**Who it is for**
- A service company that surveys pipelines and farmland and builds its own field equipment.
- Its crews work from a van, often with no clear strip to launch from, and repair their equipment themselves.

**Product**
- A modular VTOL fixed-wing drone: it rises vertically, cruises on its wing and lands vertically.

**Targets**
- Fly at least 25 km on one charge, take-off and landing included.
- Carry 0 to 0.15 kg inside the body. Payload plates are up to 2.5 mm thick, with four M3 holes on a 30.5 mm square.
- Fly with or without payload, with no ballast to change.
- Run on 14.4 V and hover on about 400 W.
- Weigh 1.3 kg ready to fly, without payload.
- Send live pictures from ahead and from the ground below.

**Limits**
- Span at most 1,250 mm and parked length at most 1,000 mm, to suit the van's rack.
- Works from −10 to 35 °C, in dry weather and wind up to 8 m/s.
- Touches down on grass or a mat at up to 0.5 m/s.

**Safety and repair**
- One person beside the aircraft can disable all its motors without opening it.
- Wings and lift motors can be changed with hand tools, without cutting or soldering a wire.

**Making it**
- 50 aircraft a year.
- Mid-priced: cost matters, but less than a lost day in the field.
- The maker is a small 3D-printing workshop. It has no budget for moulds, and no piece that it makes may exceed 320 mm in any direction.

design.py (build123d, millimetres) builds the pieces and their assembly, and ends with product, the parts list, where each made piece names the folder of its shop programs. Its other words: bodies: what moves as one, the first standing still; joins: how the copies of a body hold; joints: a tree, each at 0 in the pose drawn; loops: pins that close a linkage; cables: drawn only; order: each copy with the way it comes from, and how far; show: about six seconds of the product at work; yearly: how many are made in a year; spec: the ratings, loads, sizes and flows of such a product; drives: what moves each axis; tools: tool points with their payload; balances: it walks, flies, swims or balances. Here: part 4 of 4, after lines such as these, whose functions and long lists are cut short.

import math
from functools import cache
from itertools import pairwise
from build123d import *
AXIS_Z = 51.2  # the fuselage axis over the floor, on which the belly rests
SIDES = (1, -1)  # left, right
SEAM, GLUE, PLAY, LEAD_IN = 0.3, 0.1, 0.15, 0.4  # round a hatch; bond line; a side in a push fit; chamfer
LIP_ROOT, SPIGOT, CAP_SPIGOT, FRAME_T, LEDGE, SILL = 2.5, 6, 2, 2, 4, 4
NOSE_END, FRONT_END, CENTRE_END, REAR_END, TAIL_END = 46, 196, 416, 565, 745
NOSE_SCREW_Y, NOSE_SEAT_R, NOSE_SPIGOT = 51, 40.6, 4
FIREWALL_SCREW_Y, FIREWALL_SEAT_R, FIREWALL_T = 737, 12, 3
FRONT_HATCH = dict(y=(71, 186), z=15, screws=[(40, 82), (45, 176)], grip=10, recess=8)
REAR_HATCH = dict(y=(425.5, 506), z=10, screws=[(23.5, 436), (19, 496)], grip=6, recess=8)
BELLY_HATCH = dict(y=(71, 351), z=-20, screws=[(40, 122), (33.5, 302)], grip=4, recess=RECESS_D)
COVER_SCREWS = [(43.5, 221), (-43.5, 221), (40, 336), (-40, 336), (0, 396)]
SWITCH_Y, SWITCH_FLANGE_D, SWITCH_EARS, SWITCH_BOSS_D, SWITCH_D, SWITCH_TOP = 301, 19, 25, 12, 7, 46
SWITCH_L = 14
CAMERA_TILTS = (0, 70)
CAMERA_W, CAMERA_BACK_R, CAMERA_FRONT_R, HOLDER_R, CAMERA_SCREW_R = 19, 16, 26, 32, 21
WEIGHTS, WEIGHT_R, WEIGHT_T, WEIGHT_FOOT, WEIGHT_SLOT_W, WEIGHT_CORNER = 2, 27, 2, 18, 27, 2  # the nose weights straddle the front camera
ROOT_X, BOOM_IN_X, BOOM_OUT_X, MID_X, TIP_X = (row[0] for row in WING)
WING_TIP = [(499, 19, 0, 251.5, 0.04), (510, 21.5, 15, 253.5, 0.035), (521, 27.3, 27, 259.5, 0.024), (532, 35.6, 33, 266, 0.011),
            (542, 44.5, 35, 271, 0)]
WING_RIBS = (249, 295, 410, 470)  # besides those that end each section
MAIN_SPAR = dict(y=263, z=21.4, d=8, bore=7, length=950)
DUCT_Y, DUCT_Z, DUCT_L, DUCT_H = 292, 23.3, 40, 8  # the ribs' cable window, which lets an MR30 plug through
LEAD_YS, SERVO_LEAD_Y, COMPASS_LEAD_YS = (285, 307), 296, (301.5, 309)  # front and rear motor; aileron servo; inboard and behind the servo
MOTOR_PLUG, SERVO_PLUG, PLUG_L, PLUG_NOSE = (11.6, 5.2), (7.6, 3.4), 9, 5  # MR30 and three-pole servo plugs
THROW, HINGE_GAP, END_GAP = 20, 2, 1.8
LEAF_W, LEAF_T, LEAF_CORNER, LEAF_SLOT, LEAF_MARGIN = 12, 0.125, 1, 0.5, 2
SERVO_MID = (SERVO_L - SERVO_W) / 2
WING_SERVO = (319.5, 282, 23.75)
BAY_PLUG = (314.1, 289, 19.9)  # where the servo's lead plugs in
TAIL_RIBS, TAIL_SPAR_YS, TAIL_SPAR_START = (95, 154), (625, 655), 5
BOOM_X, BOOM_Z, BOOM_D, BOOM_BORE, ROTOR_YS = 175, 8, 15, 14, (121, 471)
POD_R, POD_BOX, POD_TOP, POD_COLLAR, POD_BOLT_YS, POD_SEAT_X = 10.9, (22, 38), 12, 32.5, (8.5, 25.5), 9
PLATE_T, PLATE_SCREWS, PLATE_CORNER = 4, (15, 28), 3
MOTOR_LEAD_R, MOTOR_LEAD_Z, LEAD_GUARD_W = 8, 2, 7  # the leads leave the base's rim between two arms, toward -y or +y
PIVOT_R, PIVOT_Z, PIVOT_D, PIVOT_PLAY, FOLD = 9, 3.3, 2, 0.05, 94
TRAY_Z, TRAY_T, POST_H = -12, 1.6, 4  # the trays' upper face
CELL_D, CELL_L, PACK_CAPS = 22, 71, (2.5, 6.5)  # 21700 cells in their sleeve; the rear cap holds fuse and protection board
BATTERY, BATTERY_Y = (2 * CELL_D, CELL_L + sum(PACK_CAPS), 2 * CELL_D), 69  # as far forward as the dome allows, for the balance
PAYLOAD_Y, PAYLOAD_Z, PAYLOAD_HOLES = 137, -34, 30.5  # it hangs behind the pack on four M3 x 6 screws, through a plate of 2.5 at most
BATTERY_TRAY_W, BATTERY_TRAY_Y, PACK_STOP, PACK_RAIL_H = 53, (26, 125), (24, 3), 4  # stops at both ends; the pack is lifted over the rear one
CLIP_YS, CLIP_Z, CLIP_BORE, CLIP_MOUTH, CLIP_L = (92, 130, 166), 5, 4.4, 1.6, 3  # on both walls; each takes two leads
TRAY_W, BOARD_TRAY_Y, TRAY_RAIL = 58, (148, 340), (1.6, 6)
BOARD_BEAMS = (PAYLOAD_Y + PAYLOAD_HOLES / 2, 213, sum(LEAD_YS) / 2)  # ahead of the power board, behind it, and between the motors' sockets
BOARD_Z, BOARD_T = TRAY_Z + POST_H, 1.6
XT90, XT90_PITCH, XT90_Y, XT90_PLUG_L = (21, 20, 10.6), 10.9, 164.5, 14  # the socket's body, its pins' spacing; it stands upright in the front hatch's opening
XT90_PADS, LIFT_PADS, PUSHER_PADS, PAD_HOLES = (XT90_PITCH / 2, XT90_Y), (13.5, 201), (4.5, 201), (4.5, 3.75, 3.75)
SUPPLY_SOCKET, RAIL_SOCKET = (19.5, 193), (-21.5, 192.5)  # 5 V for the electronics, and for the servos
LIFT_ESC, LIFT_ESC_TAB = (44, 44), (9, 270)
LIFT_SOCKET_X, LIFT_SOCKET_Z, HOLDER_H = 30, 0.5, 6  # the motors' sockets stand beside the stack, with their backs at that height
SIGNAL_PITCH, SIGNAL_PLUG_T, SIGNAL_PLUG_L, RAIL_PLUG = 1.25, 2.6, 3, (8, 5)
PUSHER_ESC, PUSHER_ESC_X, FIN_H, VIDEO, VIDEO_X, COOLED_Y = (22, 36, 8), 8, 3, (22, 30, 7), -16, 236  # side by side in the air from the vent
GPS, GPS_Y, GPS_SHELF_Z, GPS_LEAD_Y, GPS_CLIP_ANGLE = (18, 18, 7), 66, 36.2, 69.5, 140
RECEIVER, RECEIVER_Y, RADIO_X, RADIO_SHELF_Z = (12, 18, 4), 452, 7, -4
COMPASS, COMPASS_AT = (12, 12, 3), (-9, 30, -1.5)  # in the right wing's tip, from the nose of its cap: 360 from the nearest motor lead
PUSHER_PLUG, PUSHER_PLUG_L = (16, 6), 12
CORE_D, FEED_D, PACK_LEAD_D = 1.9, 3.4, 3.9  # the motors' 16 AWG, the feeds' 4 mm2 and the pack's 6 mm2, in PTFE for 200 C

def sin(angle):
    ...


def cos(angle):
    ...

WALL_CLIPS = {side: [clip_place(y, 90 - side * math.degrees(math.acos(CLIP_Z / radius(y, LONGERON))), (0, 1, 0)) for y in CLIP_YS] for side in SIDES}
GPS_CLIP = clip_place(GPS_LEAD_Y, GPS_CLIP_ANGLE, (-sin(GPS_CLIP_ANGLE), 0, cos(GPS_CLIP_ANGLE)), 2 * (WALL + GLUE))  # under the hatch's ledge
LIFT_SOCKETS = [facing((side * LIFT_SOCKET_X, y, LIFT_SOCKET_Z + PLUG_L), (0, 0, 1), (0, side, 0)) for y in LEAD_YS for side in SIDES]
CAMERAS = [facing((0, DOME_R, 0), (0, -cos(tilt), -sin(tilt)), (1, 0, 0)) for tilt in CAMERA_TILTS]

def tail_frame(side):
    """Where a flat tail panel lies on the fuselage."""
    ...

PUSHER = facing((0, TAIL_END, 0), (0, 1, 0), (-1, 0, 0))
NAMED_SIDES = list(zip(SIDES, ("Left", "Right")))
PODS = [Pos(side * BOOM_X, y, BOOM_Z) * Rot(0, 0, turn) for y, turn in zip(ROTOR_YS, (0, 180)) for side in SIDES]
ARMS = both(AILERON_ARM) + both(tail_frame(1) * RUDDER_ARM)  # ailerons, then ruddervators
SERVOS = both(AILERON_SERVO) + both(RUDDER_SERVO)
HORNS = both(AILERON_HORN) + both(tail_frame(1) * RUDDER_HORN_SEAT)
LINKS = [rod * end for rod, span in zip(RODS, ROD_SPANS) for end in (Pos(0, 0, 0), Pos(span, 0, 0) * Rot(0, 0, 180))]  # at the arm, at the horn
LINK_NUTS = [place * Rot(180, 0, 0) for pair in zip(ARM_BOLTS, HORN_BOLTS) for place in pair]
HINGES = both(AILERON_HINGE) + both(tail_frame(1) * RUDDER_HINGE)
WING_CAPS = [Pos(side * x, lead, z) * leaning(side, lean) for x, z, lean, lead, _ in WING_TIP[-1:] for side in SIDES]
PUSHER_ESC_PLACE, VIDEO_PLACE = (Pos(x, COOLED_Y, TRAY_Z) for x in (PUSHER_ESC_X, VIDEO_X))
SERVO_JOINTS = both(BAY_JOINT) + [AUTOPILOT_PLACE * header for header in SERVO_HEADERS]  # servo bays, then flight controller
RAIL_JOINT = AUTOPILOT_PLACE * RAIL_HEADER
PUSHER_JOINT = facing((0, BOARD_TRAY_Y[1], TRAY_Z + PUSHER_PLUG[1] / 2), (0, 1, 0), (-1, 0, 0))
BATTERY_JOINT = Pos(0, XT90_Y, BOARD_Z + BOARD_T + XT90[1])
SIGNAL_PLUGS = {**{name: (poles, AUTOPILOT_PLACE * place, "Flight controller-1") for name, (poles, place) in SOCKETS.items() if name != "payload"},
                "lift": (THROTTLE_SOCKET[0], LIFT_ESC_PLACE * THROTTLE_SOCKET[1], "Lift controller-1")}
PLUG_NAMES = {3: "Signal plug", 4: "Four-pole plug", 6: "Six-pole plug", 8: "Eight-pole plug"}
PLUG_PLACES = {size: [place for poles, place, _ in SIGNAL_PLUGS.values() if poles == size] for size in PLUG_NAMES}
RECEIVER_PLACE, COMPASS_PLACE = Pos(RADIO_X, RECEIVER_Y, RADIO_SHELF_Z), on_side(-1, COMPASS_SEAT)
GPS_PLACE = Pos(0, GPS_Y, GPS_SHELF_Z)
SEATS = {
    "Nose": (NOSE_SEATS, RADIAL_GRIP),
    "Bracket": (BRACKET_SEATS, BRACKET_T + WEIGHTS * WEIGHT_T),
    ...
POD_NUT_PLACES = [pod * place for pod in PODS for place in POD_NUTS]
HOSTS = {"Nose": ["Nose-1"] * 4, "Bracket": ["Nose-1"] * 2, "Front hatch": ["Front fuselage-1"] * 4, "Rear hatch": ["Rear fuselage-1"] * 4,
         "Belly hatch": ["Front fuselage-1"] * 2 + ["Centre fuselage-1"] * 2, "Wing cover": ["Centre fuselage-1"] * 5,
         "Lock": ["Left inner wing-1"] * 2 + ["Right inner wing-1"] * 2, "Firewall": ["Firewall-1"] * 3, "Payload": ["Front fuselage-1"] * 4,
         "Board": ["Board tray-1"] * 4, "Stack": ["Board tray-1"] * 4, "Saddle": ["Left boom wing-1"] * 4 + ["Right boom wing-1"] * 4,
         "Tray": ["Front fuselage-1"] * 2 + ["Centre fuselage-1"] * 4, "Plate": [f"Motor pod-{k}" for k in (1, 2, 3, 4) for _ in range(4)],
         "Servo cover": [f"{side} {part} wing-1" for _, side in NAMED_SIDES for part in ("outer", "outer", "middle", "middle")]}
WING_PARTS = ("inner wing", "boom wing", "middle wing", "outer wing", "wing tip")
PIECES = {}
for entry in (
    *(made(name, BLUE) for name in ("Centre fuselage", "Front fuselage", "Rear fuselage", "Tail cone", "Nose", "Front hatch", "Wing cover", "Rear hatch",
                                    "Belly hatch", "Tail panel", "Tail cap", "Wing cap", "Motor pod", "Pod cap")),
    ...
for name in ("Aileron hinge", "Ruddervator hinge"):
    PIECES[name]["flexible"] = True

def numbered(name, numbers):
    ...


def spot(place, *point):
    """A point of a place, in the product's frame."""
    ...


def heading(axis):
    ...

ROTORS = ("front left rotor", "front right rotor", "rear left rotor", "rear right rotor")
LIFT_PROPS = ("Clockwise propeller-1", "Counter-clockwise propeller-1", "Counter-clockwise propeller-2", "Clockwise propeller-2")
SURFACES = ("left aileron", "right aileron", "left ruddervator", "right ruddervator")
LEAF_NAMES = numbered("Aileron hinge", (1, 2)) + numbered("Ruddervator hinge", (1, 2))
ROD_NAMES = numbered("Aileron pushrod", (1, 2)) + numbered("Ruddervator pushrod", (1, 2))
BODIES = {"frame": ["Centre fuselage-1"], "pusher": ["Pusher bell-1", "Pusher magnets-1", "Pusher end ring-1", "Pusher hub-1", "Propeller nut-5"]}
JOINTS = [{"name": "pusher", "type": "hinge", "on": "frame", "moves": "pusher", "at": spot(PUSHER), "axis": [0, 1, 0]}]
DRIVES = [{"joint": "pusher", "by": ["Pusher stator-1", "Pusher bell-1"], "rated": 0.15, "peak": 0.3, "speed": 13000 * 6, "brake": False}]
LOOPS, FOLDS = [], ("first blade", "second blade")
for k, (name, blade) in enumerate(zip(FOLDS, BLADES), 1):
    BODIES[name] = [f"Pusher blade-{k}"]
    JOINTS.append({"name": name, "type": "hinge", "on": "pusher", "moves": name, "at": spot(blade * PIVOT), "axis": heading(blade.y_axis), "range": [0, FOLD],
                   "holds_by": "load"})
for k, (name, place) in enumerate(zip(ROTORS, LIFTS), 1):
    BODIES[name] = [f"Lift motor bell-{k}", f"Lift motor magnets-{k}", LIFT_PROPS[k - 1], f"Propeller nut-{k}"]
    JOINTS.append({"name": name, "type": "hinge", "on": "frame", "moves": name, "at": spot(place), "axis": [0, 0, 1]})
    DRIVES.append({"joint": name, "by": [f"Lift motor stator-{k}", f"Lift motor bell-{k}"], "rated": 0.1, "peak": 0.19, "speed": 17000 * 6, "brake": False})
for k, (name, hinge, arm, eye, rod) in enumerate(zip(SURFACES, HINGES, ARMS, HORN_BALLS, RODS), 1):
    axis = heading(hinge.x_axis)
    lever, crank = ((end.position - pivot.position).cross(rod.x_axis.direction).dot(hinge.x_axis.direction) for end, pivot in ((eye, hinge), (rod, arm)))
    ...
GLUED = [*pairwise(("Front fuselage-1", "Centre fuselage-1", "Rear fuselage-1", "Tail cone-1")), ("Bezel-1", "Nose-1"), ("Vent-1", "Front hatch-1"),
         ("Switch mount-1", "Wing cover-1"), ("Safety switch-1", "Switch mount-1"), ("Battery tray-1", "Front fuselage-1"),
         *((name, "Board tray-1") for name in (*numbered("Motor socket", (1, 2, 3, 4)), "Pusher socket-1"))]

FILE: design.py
TAPED = [("Satellite receiver-1", "Front fuselage-1"), ("Pusher controller-1", "Board tray-1"), ("Video transmitter-1", "Board tray-1"),
         ("Radio receiver-1", "Rear fuselage-1"), ("Compass-1", "Right wing tip-1"), ("Servo pad-1", "Left servo cover-1"), ("Servo pad-2", "Right servo cover-1")]
MELTED = [(f"{joint} insert-{k}", host) for joint, hosts in HOSTS.items() for k, host in enumerate(hosts, 1)]

PLUGGED = [*((f"{name}-{k}", board) for size, name in PLUG_NAMES.items()
             for k, board in enumerate((board for poles, _, board in SIGNAL_PLUGS.values() if poles == size), 1)),
           *((name, "Flight controller-1") for name in (*numbered("Servo plug", (3, 4, 5, 6)), "Rail plug-1")),
           *((f"{name} plug-{k}", f"{name} socket-{k}") for name, count in (("Battery", 1), ("Pusher", 1), ("Servo", 2), ("Motor", 4)) for k in range(1, count + 1))]
STRAPPED = [*((strap, piece) for strap in numbered("Strap", (1, 2)) for piece in ("Battery-1", "Battery tray-1")),
            ("Cable tie-1", "Pusher controller-1"), ("Cable tie-1", "Board tray-1")]
for k, (_, side) in enumerate(NAMED_SIDES, 1):
    GLUED += [*pairwise(f"{side} {part}-1" for part in WING_PARTS), (f"{side} saddle-1", f"Boom-{k}"), (f"{side} saddle-1", f"Boom pin-{k}"),
              (f"Tail panel-{k}", "Tail cone-1"), (f"Wing cap-{k}", f"{side} wing tip-1"), (f"Tail cap-{k}", f"Tail panel-{k}"),
              *((spar, piece) for spar in numbered("Tail spar", (2 * k - 1, 2 * k)) for piece in ("Tail cone-1", f"Tail panel-{k}")),
              *((f"Aileron hinge-{k}", f"{side} {part}-1") for part in ("middle wing", "outer wing", "aileron")),
              (f"Ruddervator hinge-{k}", f"Tail panel-{k}"), (f"Ruddervator hinge-{k}", f"{side} ruddervator-1"),
              (f"Horn-{k}", f"{side} aileron-1"), (f"Horn-{k + 2}", f"{side} ruddervator-1"), (f"Servo socket-{k}", f"{side} middle wing-1")]
GLUED += [(f"Pod cap-{k}", f"Motor pod-{k}") for k in range(1, len(PODS) + 1)]
JOINS = [[*pair, word] for pairs, word in ((GLUED + TAPED, "glue"), (MELTED + PLUGGED, "press"), (STRAPPED, "tie"),
                                           ([("Battery socket-1", "Power board-1")], "solder")) for pair in pairs]


# ---- Cables
def cable(d, finish, *points):
    """Runs straight between the points, and round each corner at a little over three diameters."""
    points = [Vector(p) + (0, 0, AXIS_Z) for p in points]
    ways = [(b - a).normalized() for a, b in pairwise(points)]
    through = [(points[0], ways[0])]
    for corner, (before, after) in zip(points[1:], pairwise(ways)):
        reach = max(3.1 * d * math.tan(math.radians(before.get_angle(after)) / 2), d)
        through += [(corner - before * reach, before), (corner + after * reach, after)]
    through.append((points[-1], ways[-1]))
    through = [through[0], *(b for a, b in pairwise(through) if (b[0] - a[0]).length > 0.3)]
    return {"d": d, "finish": finish, "through": [["frame", [round(v, 2) for v in at], [round(v, 3) for v in way]] for at, way in through]}


def cores(d, finishes, offsets, across, points):
    """Cores that keep their offsets (across, and square to that) from a path, round all its bends."""
    points = [Vector(p) for p in points]
    ways = [(b - a).normalized() for a, b in pairwise(points)]
    up = ways[0].cross(Vector(across)).normalized()
    leads = []
    for finish, (u, v) in zip(finishes, offsets):
        path = [points[0] + up.cross(ways[0]) * u + up * v]
        for corner, (before, after) in zip(points[1:], pairwise([*ways, ways[-1]])):
            mitre = before + after
            path.append(path[-1] + before * ((corner - path[-1]).dot(mitre) / before.dot(mitre)))
        leads.append(cable(d, finish, *path))
    return leads


def ribbon(d, finishes, across, *points):
    """Cores side by side."""
    return cores(d, finishes, [(d * (k - (len(finishes) - 1) / 2), 0) for k in range(len(finishes))], across, points)


def bundle(d, *points):
    """Three cores that lie against each other."""
    return cores(d, PHASES, [(0.58 * d * cos(a), 0.58 * d * sin(a)) for a in (90, 210, 330)], (1, 0, 0), points)


def tail_of(name, length=0):
    """The back of a signal plug, and a point so far behind it."""
    return [(SIGNAL_PLUGS[name][1] * Pos(0, 0, SIGNAL_PLUG_L + z)).position for z in ((length, 0) if length else (0,))]


def local(place, *points):
    return [(place * Pos(*point)).position for point in points]


RED_WIRE, BLACK_WIRE, SIGNAL_WIRE = "#c0281e rubber", "black rubber", "#d07020 rubber"
PHASES, SERVO_WIRES = [BLACK_WIRE] * 3, (BLACK_WIRE, RED_WIRE, SIGNAL_WIRE)
SPANWISE, LENGTHWISE = (1, 0, 0), (0, 1, 0)
BOARD_TOP, SIGNAL_Z = BOARD_Z + BOARD_T, tail_of("supply")[0].Z
BATTERY_END = BATTERY_Y + BATTERY[1] / 2
TAIL_WAY = [(CENTRE_END, BELLY_HATCH["z"]), (RECEIVER_Y + 10, BELLY_HATCH["z"]), (REAR_END, TRAY_Z), (TAIL_SPAR_YS[1] + 5, -7)]  # under radio and tail spars


def lift_leads(k):
    """A motor's own leads go down through its plate, along the boom, up into the wing and through the ribs to their plug, which passes all the way.
    Three short cores join its socket to the controller."""
    side, y, way = SIDES[k % 2], LEAD_YS[k // 2], SIDES[k // 2]
    leave, turn, over_bolts = POD_TOP + PLATE_T + MOTOR_LEAD_Z, -MOTOR_LEAD_R - 7, 4.3
    start = local(PODS[k], (0, -MOTOR_LEAD_R, leave), (0, turn, leave), (0, turn, over_bolts), (0, POD_COLLAR + 10, over_bolts))
    x, pad = side * LIFT_SOCKET_X, BOARD_TOP + CORE_D / 2
    return [*bundle(CORE_D, *start, (side * BOOM_X, y - way * 60, BOOM_Z), (side * BOOM_X, y, BOOM_Z), (side * BOOM_X, y, DUCT_Z),
                    (side * (ROOT_X - 10), y, DUCT_Z), *local(LIFT_SOCKETS[k], (0, 0, PLUG_L + 9), (0, 0, PLUG_L))),
            *ribbon(CORE_D, PHASES, LENGTHWISE, (x, y, LIFT_SOCKET_Z), (x, y, pad), (side * (LIFT_ESC[0] / 2 - 2), y, pad))]


def pusher_leads():
    """From the speed controller under the stack to the socket; the motor's own leads from their plug through the tail and over the firewall's hub."""
    _, y, z = PUSHER_JOINT.position
    start = local(PUSHER_ESC_PLACE, *((0, PUSHER_ESC[1] / 2 + out, z - TRAY_Z - 0.5) for out in (0, 5)))
    rim = FIREWALL_SEAT_R
    end = local(PUSHER, (0, rim, -20), (0, rim, MOTOR_LEAD_Z + MOTOR_LEAD_R - rim), (0, MOTOR_LEAD_R, MOTOR_LEAD_Z))
    return [*ribbon(CORE_D, PHASES, SPANWISE, *start, (0, LIFT_ESC_TAB[1] + 5, z - 0.5), (0, y - PUSHER_PLUG_L, z - 0.5)),
            *ribbon(CORE_D, PHASES, SPANWISE, (0, y + PUSHER_PLUG_L, z), (0, y + 2 * PUSHER_PLUG_L, z), *((0, *at) for at in TAIL_WAY), *end)]


def compass_lead():
    """Shielded. From the wing's tip through the ribs' windows, behind the servo, between the motors' plugs and under the rear spar."""
    (inner, outer), (behind, end) = COMPASS_LEAD_YS, tail_of("compass", 12)
    start = local(COMPASS_PLACE, *((-COMPASS[0] / 2 - out, 0, COMPASS[2] / 2) for out in (0, 4)))
    beside = 2 * end.X
    return cable(1.5, SIGNAL_WIRE, *start, (-WING_TIP[1][0], inner, DUCT_Z + 2), (-TIP_X, inner, DUCT_Z), (-WING_RIBS[2], outer, DUCT_Z),
                 (-WING_RIBS[1], outer, DUCT_Z), (-WING_RIBS[0], inner, DUCT_Z), (beside, inner, DUCT_Z), (beside, behind.Y, behind.Z), behind, end)


def servo_leads(k):
    """The aileron servo's loop to its plug, and the lead from there through the ribs to the flight controller; then the ruddervator servo's lead."""
    side, y, (bay_x, bay_y, bay_z), bend = SIDES[k], SERVO_LEAD_Y, BAY_PLUG, 6
    loop_x, front, back, high = side * (bay_x - 10), bay_y - PLUG_L, bay_y + PLUG_L, WING_SERVO[2]
    aileron, rudder = (local(SERVO_JOINTS[k + step], (0, 0, PLUG_L), (0, 0, PLUG_L + rise)) for step, rise in ((2, 5), (4, 8)))
    return [*ribbon(1, SERVO_WIRES, LENGTHWISE, (side * WING_SERVO[0], bay_y, high), (loop_x, bay_y, high), (loop_x, front - bend, bay_z),
                    (side * bay_x, front - bend, bay_z), (side * bay_x, front, bay_z)),
            *ribbon(1, SERVO_WIRES, LENGTHWISE, *aileron, (side * (ROOT_X - 10), y, DUCT_Z), (side * WING_RIBS[0], y, DUCT_Z),
                    (side * (WING_RIBS[1] - 5), back + bend, DUCT_Z), (side * bay_x, back + bend, bay_z), (side * bay_x, back, bay_z)),
            *ribbon(1, SERVO_WIRES, SPANWISE, *rudder, (side * 6, BOARD_TRAY_Y[1], rudder[1].Z), (side * 6, COVER_SCREWS[-1][1], 12), (side * 6, REAR_HATCH["y"][1], 6),
                    *local(SERVOS[k + 2], (SERVO_MID, 0, -bend), (SERVO_MID, 0, 0)))]


def along_wall(side, rise):
    """Through the clips on one wall, so far over their centres, under the hatch's lug, and inward past the fuselage's joint."""
    held = [clip.position + (0, 0, rise) for clip in WALL_CLIPS[side]]
    return [*held, (held[-1].X - side * 2, FRONT_HATCH["y"][1], held[-1].Z), (side * (TRAY_W / 2 + 4), BOARD_BEAMS[1] + 12, SIGNAL_Z + 10 + 5 * rise)]


def camera_leads():
    """Round the pack's front end to the walls; they slide in their clips, and the bends are the slack for taking the nose off."""
    socket_r, x, z = CAMERA_BACK_R + 3, NOSE_SEAT_R - 9, CLIP_Z + 2
    up, aft = (local(camera, *((0, way * (CAMERA_W / 2 + out), socket_r) for out in (0, 8))) for camera, way in zip(CAMERAS, SIDES))
    return [cable(2, SIGNAL_WIRE, *up, (-x + 5, up[1].Y + 1, z + 3), (-x, NOSE_END, z), *along_wall(-1, -1), *tail_of("front camera", 16)),
            cable(2, SIGNAL_WIRE, *aft, (x - 1, aft[1].Y, TRAY_Z - 7), (x, aft[1].Y, z), *along_wall(1, -1), *tail_of("down camera", 16))]


def satellite_lead():
    """Leaves sideways ahead of the hatch's opening, and is clipped down and along the wall, 20 from the pack's way in and out."""
    start = local(GPS_PLACE, *((-GPS[0] / 2 - out, GPS_LEAD_Y - GPS_Y, 1.5) for out in (0, 9)))
    wall = along_wall(-1, 1)
    return cable(2, SIGNAL_WIRE, *start, *local(GPS_CLIP, (0, 0, -4), (0, 0, 4)), (wall[0].X + 3, GPS_LEAD_Y, wall[0].Z), *wall,
                 (-12, MAIN_SPAR["y"], 31), *tail_of("satellite", 18))


def switch_leads():
    """With a loop that lets the wing cover be lifted far enough to pull the plug."""
    end, z, y = tail_of("switch")[0], SWITCH_TOP - SWITCH_L, MAIN_SPAR["y"] + 11
    return ribbon(1, (RED_WIRE, BLACK_WIRE), SPANWISE, (0, SWITCH_Y, z), (0, SWITCH_Y, z - 4), (end.X, y, z - 4), (end.X, y, z - 11),
                  (end.X, end.Y, z - 11), end)


def supply_leads(side, finish):
    """One pole: from the pack to its plug, and from the power board to both speed controllers."""
    (lift_x, lift_y), (push_x, push_y), (tab_x, tab_y) = LIFT_PADS, PUSHER_PADS, LIFT_ESC_TAB
    pin_x, plug_z, arch, pad = side * XT90_PITCH / 2, BATTERY_JOINT.position.Z + XT90_PLUG_L, BOARD_TOP + 11.5, BOARD_TOP + FEED_D / 2
    esc_x, esc_y, esc_z = PUSHER_ESC_X + side * 3, COOLED_Y - PUSHER_ESC[1] / 2 + 5.5, TRAY_Z + PUSHER_ESC[2] - FIN_H
    return [cable(PACK_LEAD_D, finish, (pin_x, BATTERY_END, TRAY_Z + CELL_D), (pin_x, BATTERY_END + 8, TRAY_Z + CELL_D), (pin_x, XT90_Y - 18, plug_z + 13),
                  (pin_x, XT90_Y, plug_z + 13), (pin_x, XT90_Y, plug_z)),
            cable(FEED_D, finish, (side * lift_x, lift_y, BOARD_TOP), (side * lift_x, lift_y, arch), (side * lift_x, COOLED_Y, arch), (side * tab_x, tab_y - 6, pad),
                  (side * tab_x, tab_y, pad)),
            cable(FEED_D, finish, (side * push_x, push_y, BOARD_TOP), (side * push_x, push_y, arch), (esc_x, esc_y, arch), (esc_x, esc_y, esc_z))]


def rail_leads():
    """From the power board's two 5 V outlets to the flight controller."""
    high, rail = SIGNAL_Z + 4, local(RAIL_JOINT, (0, 0, PLUG_L + 6), (0, 0, PLUG_L))
    over_spar = MAIN_SPAR["z"] + MAIN_SPAR["d"]
    return [cable(2, RED_WIRE, (*SUPPLY_SOCKET, BOARD_TOP), (*SUPPLY_SOCKET, high), (SUPPLY_SOCKET[0], BOARD_BEAMS[1] - 10, high), *tail_of("supply", 16)),
            *ribbon(1.6, (RED_WIRE, BLACK_WIRE), SPANWISE, (*RAIL_SOCKET, BOARD_TOP), (*RAIL_SOCKET, high + 5), (rail[0].X, MAIN_SPAR["y"] - 8, over_spar),
                    (rail[0].X, rail[0].Y, over_spar), rail[1])]


CABLES = [
    *(lead for side, finish in zip(SIDES, (BLACK_WIRE, RED_WIRE)) for lead in supply_leads(side, finish)),
    *(lead for k in range(len(PODS)) for lead in lift_leads(k)),
    *servo_leads(0), *servo_leads(1), *pusher_leads(), *switch_leads(), *rail_leads(), *camera_leads(), satellite_lead(), compass_lead(),
    cable(1.8, SIGNAL_WIRE, *tail_of("lift", 11)[::-1], *tail_of("throttles", 6)),
    cable(1.5, SIGNAL_WIRE, *local(PUSHER_ESC_PLACE, *((-2, PUSHER_ESC[1] / 2 - 3, z) for z in (PUSHER_ESC[2] - FIN_H, 24))), *tail_of("pusher", 6)),
    cable(2, SIGNAL_WIRE, *local(VIDEO_PLACE, (-2, 0, VIDEO[2]), (-2, 0, SIGNAL_Z - TRAY_Z)), *tail_of("video", 10)),
    cable(1.5, SIGNAL_WIRE, *local(RECEIVER_PLACE, (0, -RECEIVER[1] / 2, 0.8), (0, -RECEIVER[1], 0.8)), *tail_of("receiver", 50)),
]


# ---- Order of assembly
ABOVE, BELOW, AHEAD, BEHIND = [0, 0, 1], [0, 0, -1], [0, -1, 0], [0, 1, 0]


def put(names, way=None, travel=30):
    return {"put": [names] if isinstance(names, str) else list(names), **({"from": list(way), "travel": travel} if way else {})}


def group(name, steps, way, travel):
    return [{"group": name, "steps": steps}, put(f"@{name}", way, travel)]


def along_own_axes(name, places, numbers=None, travel=30):
    """Copies that go in along their own z: one step for each direction."""
    steps = {}
    for k in numbers or range(1, len(places) + 1):
        steps.setdefault(tuple(heading(places[k - 1].z_axis)), []).append(f"{name}-{k}")
    return [put(names, way, travel) for way, names in steps.items()]


def melt(joint, numbers=None, travel=30):
    return along_own_axes(f"{joint} insert", SEATS[joint][0], numbers, travel)


def drive(joint, numbers=None, travel=30):
    return along_own_axes(f"{joint} screw", SEATS[joint][0], numbers, travel)


def batch(k, size):
    return range(size * (k - 1) + 1, size * k + 1)


def motor_unit(name, k):
    return [*(f"{name} {part}-{k}" for part in ("base", "stator", "winding", "bell", "magnets")), *numbered(f"{name} bearing", batch(k, 2))]


def surface_steps(k):
    """A control surface is hinged on its leaf."""
    aft = heading(HINGES[k - 1].y_axis)
    aft = [v * math.copysign(1, aft[1]) for v in aft]
    way_in = [[round(v * LEAF_W / 2, 3) for v in aft], [0, 70, 0]]
    return [{"put": [LEAF_NAMES[k - 1]], "path": way_in}, {"put": [f"{SURFACES[k - 1].capitalize()}-1"], "path": way_in}, put(f"Horn-{k}", heading(HORNS[k - 1].x_axis))]


def servo_steps(k, way):
    out = heading(ARMS[k - 1].z_axis)
    return group(f"servo {k}", [put([f"Servo case-{k}", f"Servo output-{k}"]), put(f"Servo arm-{k}", out, 10), *drive("Arm", [k], 10)], way, 40)


def rod_steps(k):
    """Both links are screwed on the rod to length, and their balls are bolted to the arm and the horn."""
    ends = [put([f"Ball link-{n}", f"Link ball-{n}"], [-v for v in heading(LINKS[n - 1].x_axis)], 12) for n in batch(k, 2)]
    return [*group(f"rod {k}", [put(ROD_NAMES[k - 1]), *ends], heading(HORNS[k - 1].x_axis), 20), *drive("Link", [k], 14), *drive("Horn", [k], 14),
            *along_own_axes("Link nut", LINK_NUTS, batch(k, 2), 5)]


def pod_steps(k):
    """The motor's plug and leads go ahead of it through plate, pod and boom, and out of the boom's slot; then the sleeves and bolts go in."""
    motor = [put(f"Motor plate-{k}"), put(motor_unit("Lift motor", k), ABOVE), *drive("Motor", batch(k, 4))]
    out = AHEAD if k < 3 else BEHIND
    steps = [put(f"Motor pod-{k}"), put(f"Pod cap-{k}", out), *melt("Plate", batch(k, 4))]
    return [*group(f"pod {k}", steps, out, 50), *group(f"lift motor {k}", motor, ABOVE, 30), *drive("Plate", batch(k, 4), 40),
            *along_own_axes("Pod nut", POD_NUT_PLACES, batch(k, 2)), *along_own_axes("Pod sleeve", SEATS["Pod"][0], batch(k, 2)), *drive("Pod", batch(k, 2))]


def wing_steps(k):
    """The sections are bonded one by one on their pegs and on the waxed spars, which keep the bores in line. The boom's leads are fed through the ribs as it goes on."""
    sign, side = NAMED_SIDES[k - 1]
    out = [sign, 0, 0]
    boom = [put(f"Boom-{k}"), put(f"{side} saddle-1", AHEAD, 260), put(f"Boom pin-{k}", ABOVE), *pod_steps(k), *pod_steps(k + 2)]
    return [*group(f"{side.lower()} root", [put(f"{side} inner wing-1"), *melt("Lock", batch(k, 2))], out, 420), *drive("Lock", batch(k, 2)),
            *(put(f"{side} {part}-1", out, travel) for part, travel in zip(WING_PARTS[1:], (340, 290, 140, 30))),
            *([put("Compass-1", heading(COMPASS_PLACE.x_axis))] if sign < 0 else []),
            put(f"Wing cap-{k}", heading(WING_CAPS[k - 1].x_axis)), *melt("Saddle", batch(k, 4)), *melt("Servo cover", batch(k, 4)), *surface_steps(k),
            {"group": f"bay plug {k}", "steps": [put(f"Servo socket-{k}"), put(f"Servo plug-{k}", AHEAD)]},
            {"put": [f"@bay plug {k}"], "path": [[0, 0, 3], [sign * 6, 0, 0], [0, 0, 25]]}, *servo_steps(k, ABOVE),
            *group(f"servo cover {k}", [put(f"{side} servo cover-1"), put(f"Servo pad-{k}", BELOW)], ABOVE, 30),
            *drive("Servo cover", batch(k, 4)), *rod_steps(k), *group(f"boom {k}", boom, BELOW, 60), *drive("Saddle", batch(k, 4))]


def drawer_steps():
    """All soldering is done here, on the bench: every lead that leaves the drawer has a plug."""
    return [put("Board tray-1"), *melt("Board"), *melt("Stack"), put([*numbered("Motor socket", range(1, 5)), "Pusher socket-1"], ABOVE),
            put(["Pusher controller-1", "Video transmitter-1"], ABOVE), {"put": ["Cable tie-1"], "in_place": "tied"},
            *group("power board", [put("Power board-1"), put("Battery socket-1", ABOVE)], ABOVE, 30), *drive("Board"),
            put("Lift controller-1", ABOVE), put(numbered("Spacer", range(1, 5)), ABOVE),
            put(["Flight controller-1", *numbered("Grommet", range(1, 5))], ABOVE), *drive("Stack")]


def tail_steps(k):
    out = heading(tail_frame(SIDES[k - 1]).x_axis)
    return [put(numbered("Tail spar", batch(k, 2)), out, 50), *group(f"tail {k}", [put(f"Tail panel-{k}"), put(f"Tail cap-{k}", out), *surface_steps(k + 2)], out, 130),
            *servo_steps(k + 2, heading(ARMS[k + 1].z_axis)), *drive("Lug", batch(k, 2)), *rod_steps(k + 2)]


ORDER = [
    put("Centre fuselage-1"), *melt("Wing cover"),
    put("Front fuselage-1", AHEAD), put("Rear fuselage-1", BEHIND), put("Tail cone-1", BEHIND),
    *melt("Front hatch", travel=45), *melt("Rear hatch"), *melt("Belly hatch", travel=40), *melt("Payload", travel=40),
    *melt("Tray", travel=70), put("Battery tray-1", AHEAD, 110),
    {"put": ["Satellite receiver-1"], "path": [[0, 22, 0], [0, 0, 30]]},
    {"group": "drawer", "steps": drawer_steps()}, {"put": ["@drawer"], "path": [[0, 0, PACK_RAIL_H + 3], [0, -330, 0]]}, *drive("Tray", travel=70),
    *(step for poles, name in PLUG_NAMES.items() for step in along_own_axes(name, PLUG_PLACES[poles], travel=8)), put("Rail plug-1", ABOVE, 40),
    put("Radio receiver-1", ABOVE, 45),
    {"put": ["Pusher plug-1"], "path": [[0, 345, 0], [0, 0, -PUSHER_JOINT.position.Z], [0, 90, 0]]},  # through the tail, ahead of its motor
    *group("pusher drive", [put("Firewall-1"), *melt("Firewall"), put([*motor_unit("Pusher", 1), "Pusher end ring-1"], BEHIND), *drive("Pusher")], BEHIND, 30),
    *drive("Firewall"),
    *tail_steps(1), *tail_steps(2),
    put("Main spar-1", [1, 0, 0], 600), put("Rear spar-1", [1, 0, 0], 420), *wing_steps(1), *wing_steps(2),
    put([*numbered("Motor plug", range(1, 5)), *numbered("Servo plug", range(3, 7))], ABOVE, 40),
    *group("nose", [put("Nose-1"), *melt("Nose"), *melt("Bracket", travel=50), put("Bezel-1", [0, -cos(CAMERA_TILTS[1] / 2), -sin(CAMERA_TILTS[1] / 2)]),
                    *group("cameras", [put("Camera bracket-1"), put("Camera-1", BEHIND), put("Camera-2", heading(CAMERAS[1].z_axis)), *drive("Camera")], BEHIND, 50),
                    *(put(name, BEHIND, 50) for name in numbered("Nose weight", range(1, WEIGHTS + 1))), *drive("Bracket", travel=50),
                    *(put([f"Lens-{k}", f"Lens glass-{k}"], heading(camera.z_axis)) for k, camera in enumerate(CAMERAS, 1))], AHEAD, 30),
    *drive("Nose"),
    {"put": ["Battery-1"], "path": [[0, 0, PACK_STOP[1] + PLAY], [0, FRONT_HATCH["y"][0] + LEDGE + 1 - BATTERY_Y + BATTERY[1] / 2, 0], [0, 0, 70]]},
    {"put": numbered("Strap", (1, 2)), "in_place": "tied"}, put("Battery plug-1", ABOVE, 60),
    *group("front hatch", [put("Front hatch-1"), put("Vent-1", ABOVE)], ABOVE, 50), *drive("Front hatch", travel=40),
    *group("wing cover", [put("Wing cover-1"), put("Switch mount-1", ABOVE), put("Safety switch-1", ABOVE)], ABOVE, 40), *drive("Wing cover"),
    put("Rear hatch-1", ABOVE), *drive("Rear hatch"), *drive("Payload", travel=40), put("Belly hatch-1", BELOW, 50), *drive("Belly hatch", travel=40),
    put(LIFT_PROPS, ABOVE), put(["Pusher hub-1", *numbered("Pusher blade", (1, 2))], BEHIND),
    put(numbered("Propeller nut", range(1, 5)), ABOVE), put("Propeller nut-5", BEHIND),
]


def lift_turns(turns):
    return {name: way * 360 * turns for name, way in zip(ROTORS, (-1, 1, 1, -1))}


def folded(angle):
    return dict.fromkeys(FOLDS, angle)


def controls(roll, pitch, yaw):
    return dict(zip(SURFACES, (roll, roll, pitch + yaw, yaw - pitch)))


product = {
    "name": "Modular VTOL fixed-wing drone",
    "yearly": 50,
    "balances": True,
    "pieces": PIECES,
    "bodies": BODIES,
    "joins": JOINS,
    "joints": JOINTS,
    "loops": LOOPS,
    "drives": DRIVES,
    # With its nose weights and wiring the aircraft balances at 38% of the mean chord when empty, and at 29% with the full payload; neutral is 44 to 49%
    "tools": [{"on": "Front fuselage-1", "at": spot(Pos(0, PAYLOAD_Y, PAYLOAD_Z)), "payload_kg": 0.15}],
    # Rails
    #   14.4 V: pack (70 A, 120 A for 5 s; 125 A fuse, cut-out at 150 A) - 6 mm2 pair - XT90 plug (the isolator) - power board - 4 mm2 pairs to the lift controller
    #     (4 x 45 A) and the pusher controller (40 A). At 1.76 kg, with wiring and payload, hover takes 28 A; with the pusher's 12 A and the converters' 3 A
    #     transition takes 43 A. The flight controller reads both controllers' currents and keeps their sum to 54 A, lift first: 57 A from the pack.
    #     Whatever it asks, the controllers' own limits (13.5 A from the pack for each lift motor, 12 A for the pusher) allow 69 A, so no throttle overloads the pack;
    #     low charge starts a landing, and cuts nothing off
    #   5 V, 1 A (2 A peak): the power board's first fused converter - supply cable, which also reports the pack's voltage - flight controller
    #     (six-pole Pixhawk power port) - cameras, radios, compass
    #   5 V, 5 A, for the servos alone (3.2 to 4 A with all four stalled): the second fused converter - rail plug - the flight controller's servo headers
    # Loads and inputs
    #   lift motors (sensorless, braked electrically): lift controller - MR30 plugs beside the stack - each motor's own 16 AWG leads through wing, boom and pod
    #   pusher: pusher controller - plug at the drawer's rear end - the motor's own 16 AWG leads through the tail (12 A from the pack at most).
    #     It runs only in the air, and is braked before each landing, so that its blades fold
    #   aileron servos: servo headers - leads through the ribs - plugs in the servo bays
    #   ruddervator servos: servo headers - leads through the rear fuselage
    #   both speed controllers, cameras, satellite receiver, compass, radio receiver, video transmitter: each its own cable to the flight controller
    #   safety switch: its cable to the flight controller, which stops all five motors while it is off
    "cables": CABLES,
    "order": ORDER,
    "show": [
        {"move": {**lift_turns(1), **folded(FOLD)}, "seconds": 0.4, "steady": True},
        {"move": lift_turns(3), "seconds": 0.8, "steady": True},
        {"move": {**lift_turns(5), "pusher": 720, **folded(0)}, "seconds": 1, "steady": True},
        {"move": {"pusher": 1440, **controls(THROW, THROW, 0)}, "seconds": 0.8, "steady": True},
        {"move": {"pusher": 2160, **controls(-THROW, -THROW, 0)}, "seconds": 1, "steady": True},
        {"move": {"pusher": 2880, **controls(0, 0, THROW)}, "seconds": 0.8, "steady": True},
        {"move": {**lift_turns(8), "pusher": 3240, **folded(FOLD), **controls(0, 0, 0)}, "seconds": 1.2, "steady": True},
    ],
    "spec": {"size": [1095, 788, 171], "grams": 1300, "volts": 14.4, "watts": 400},
}
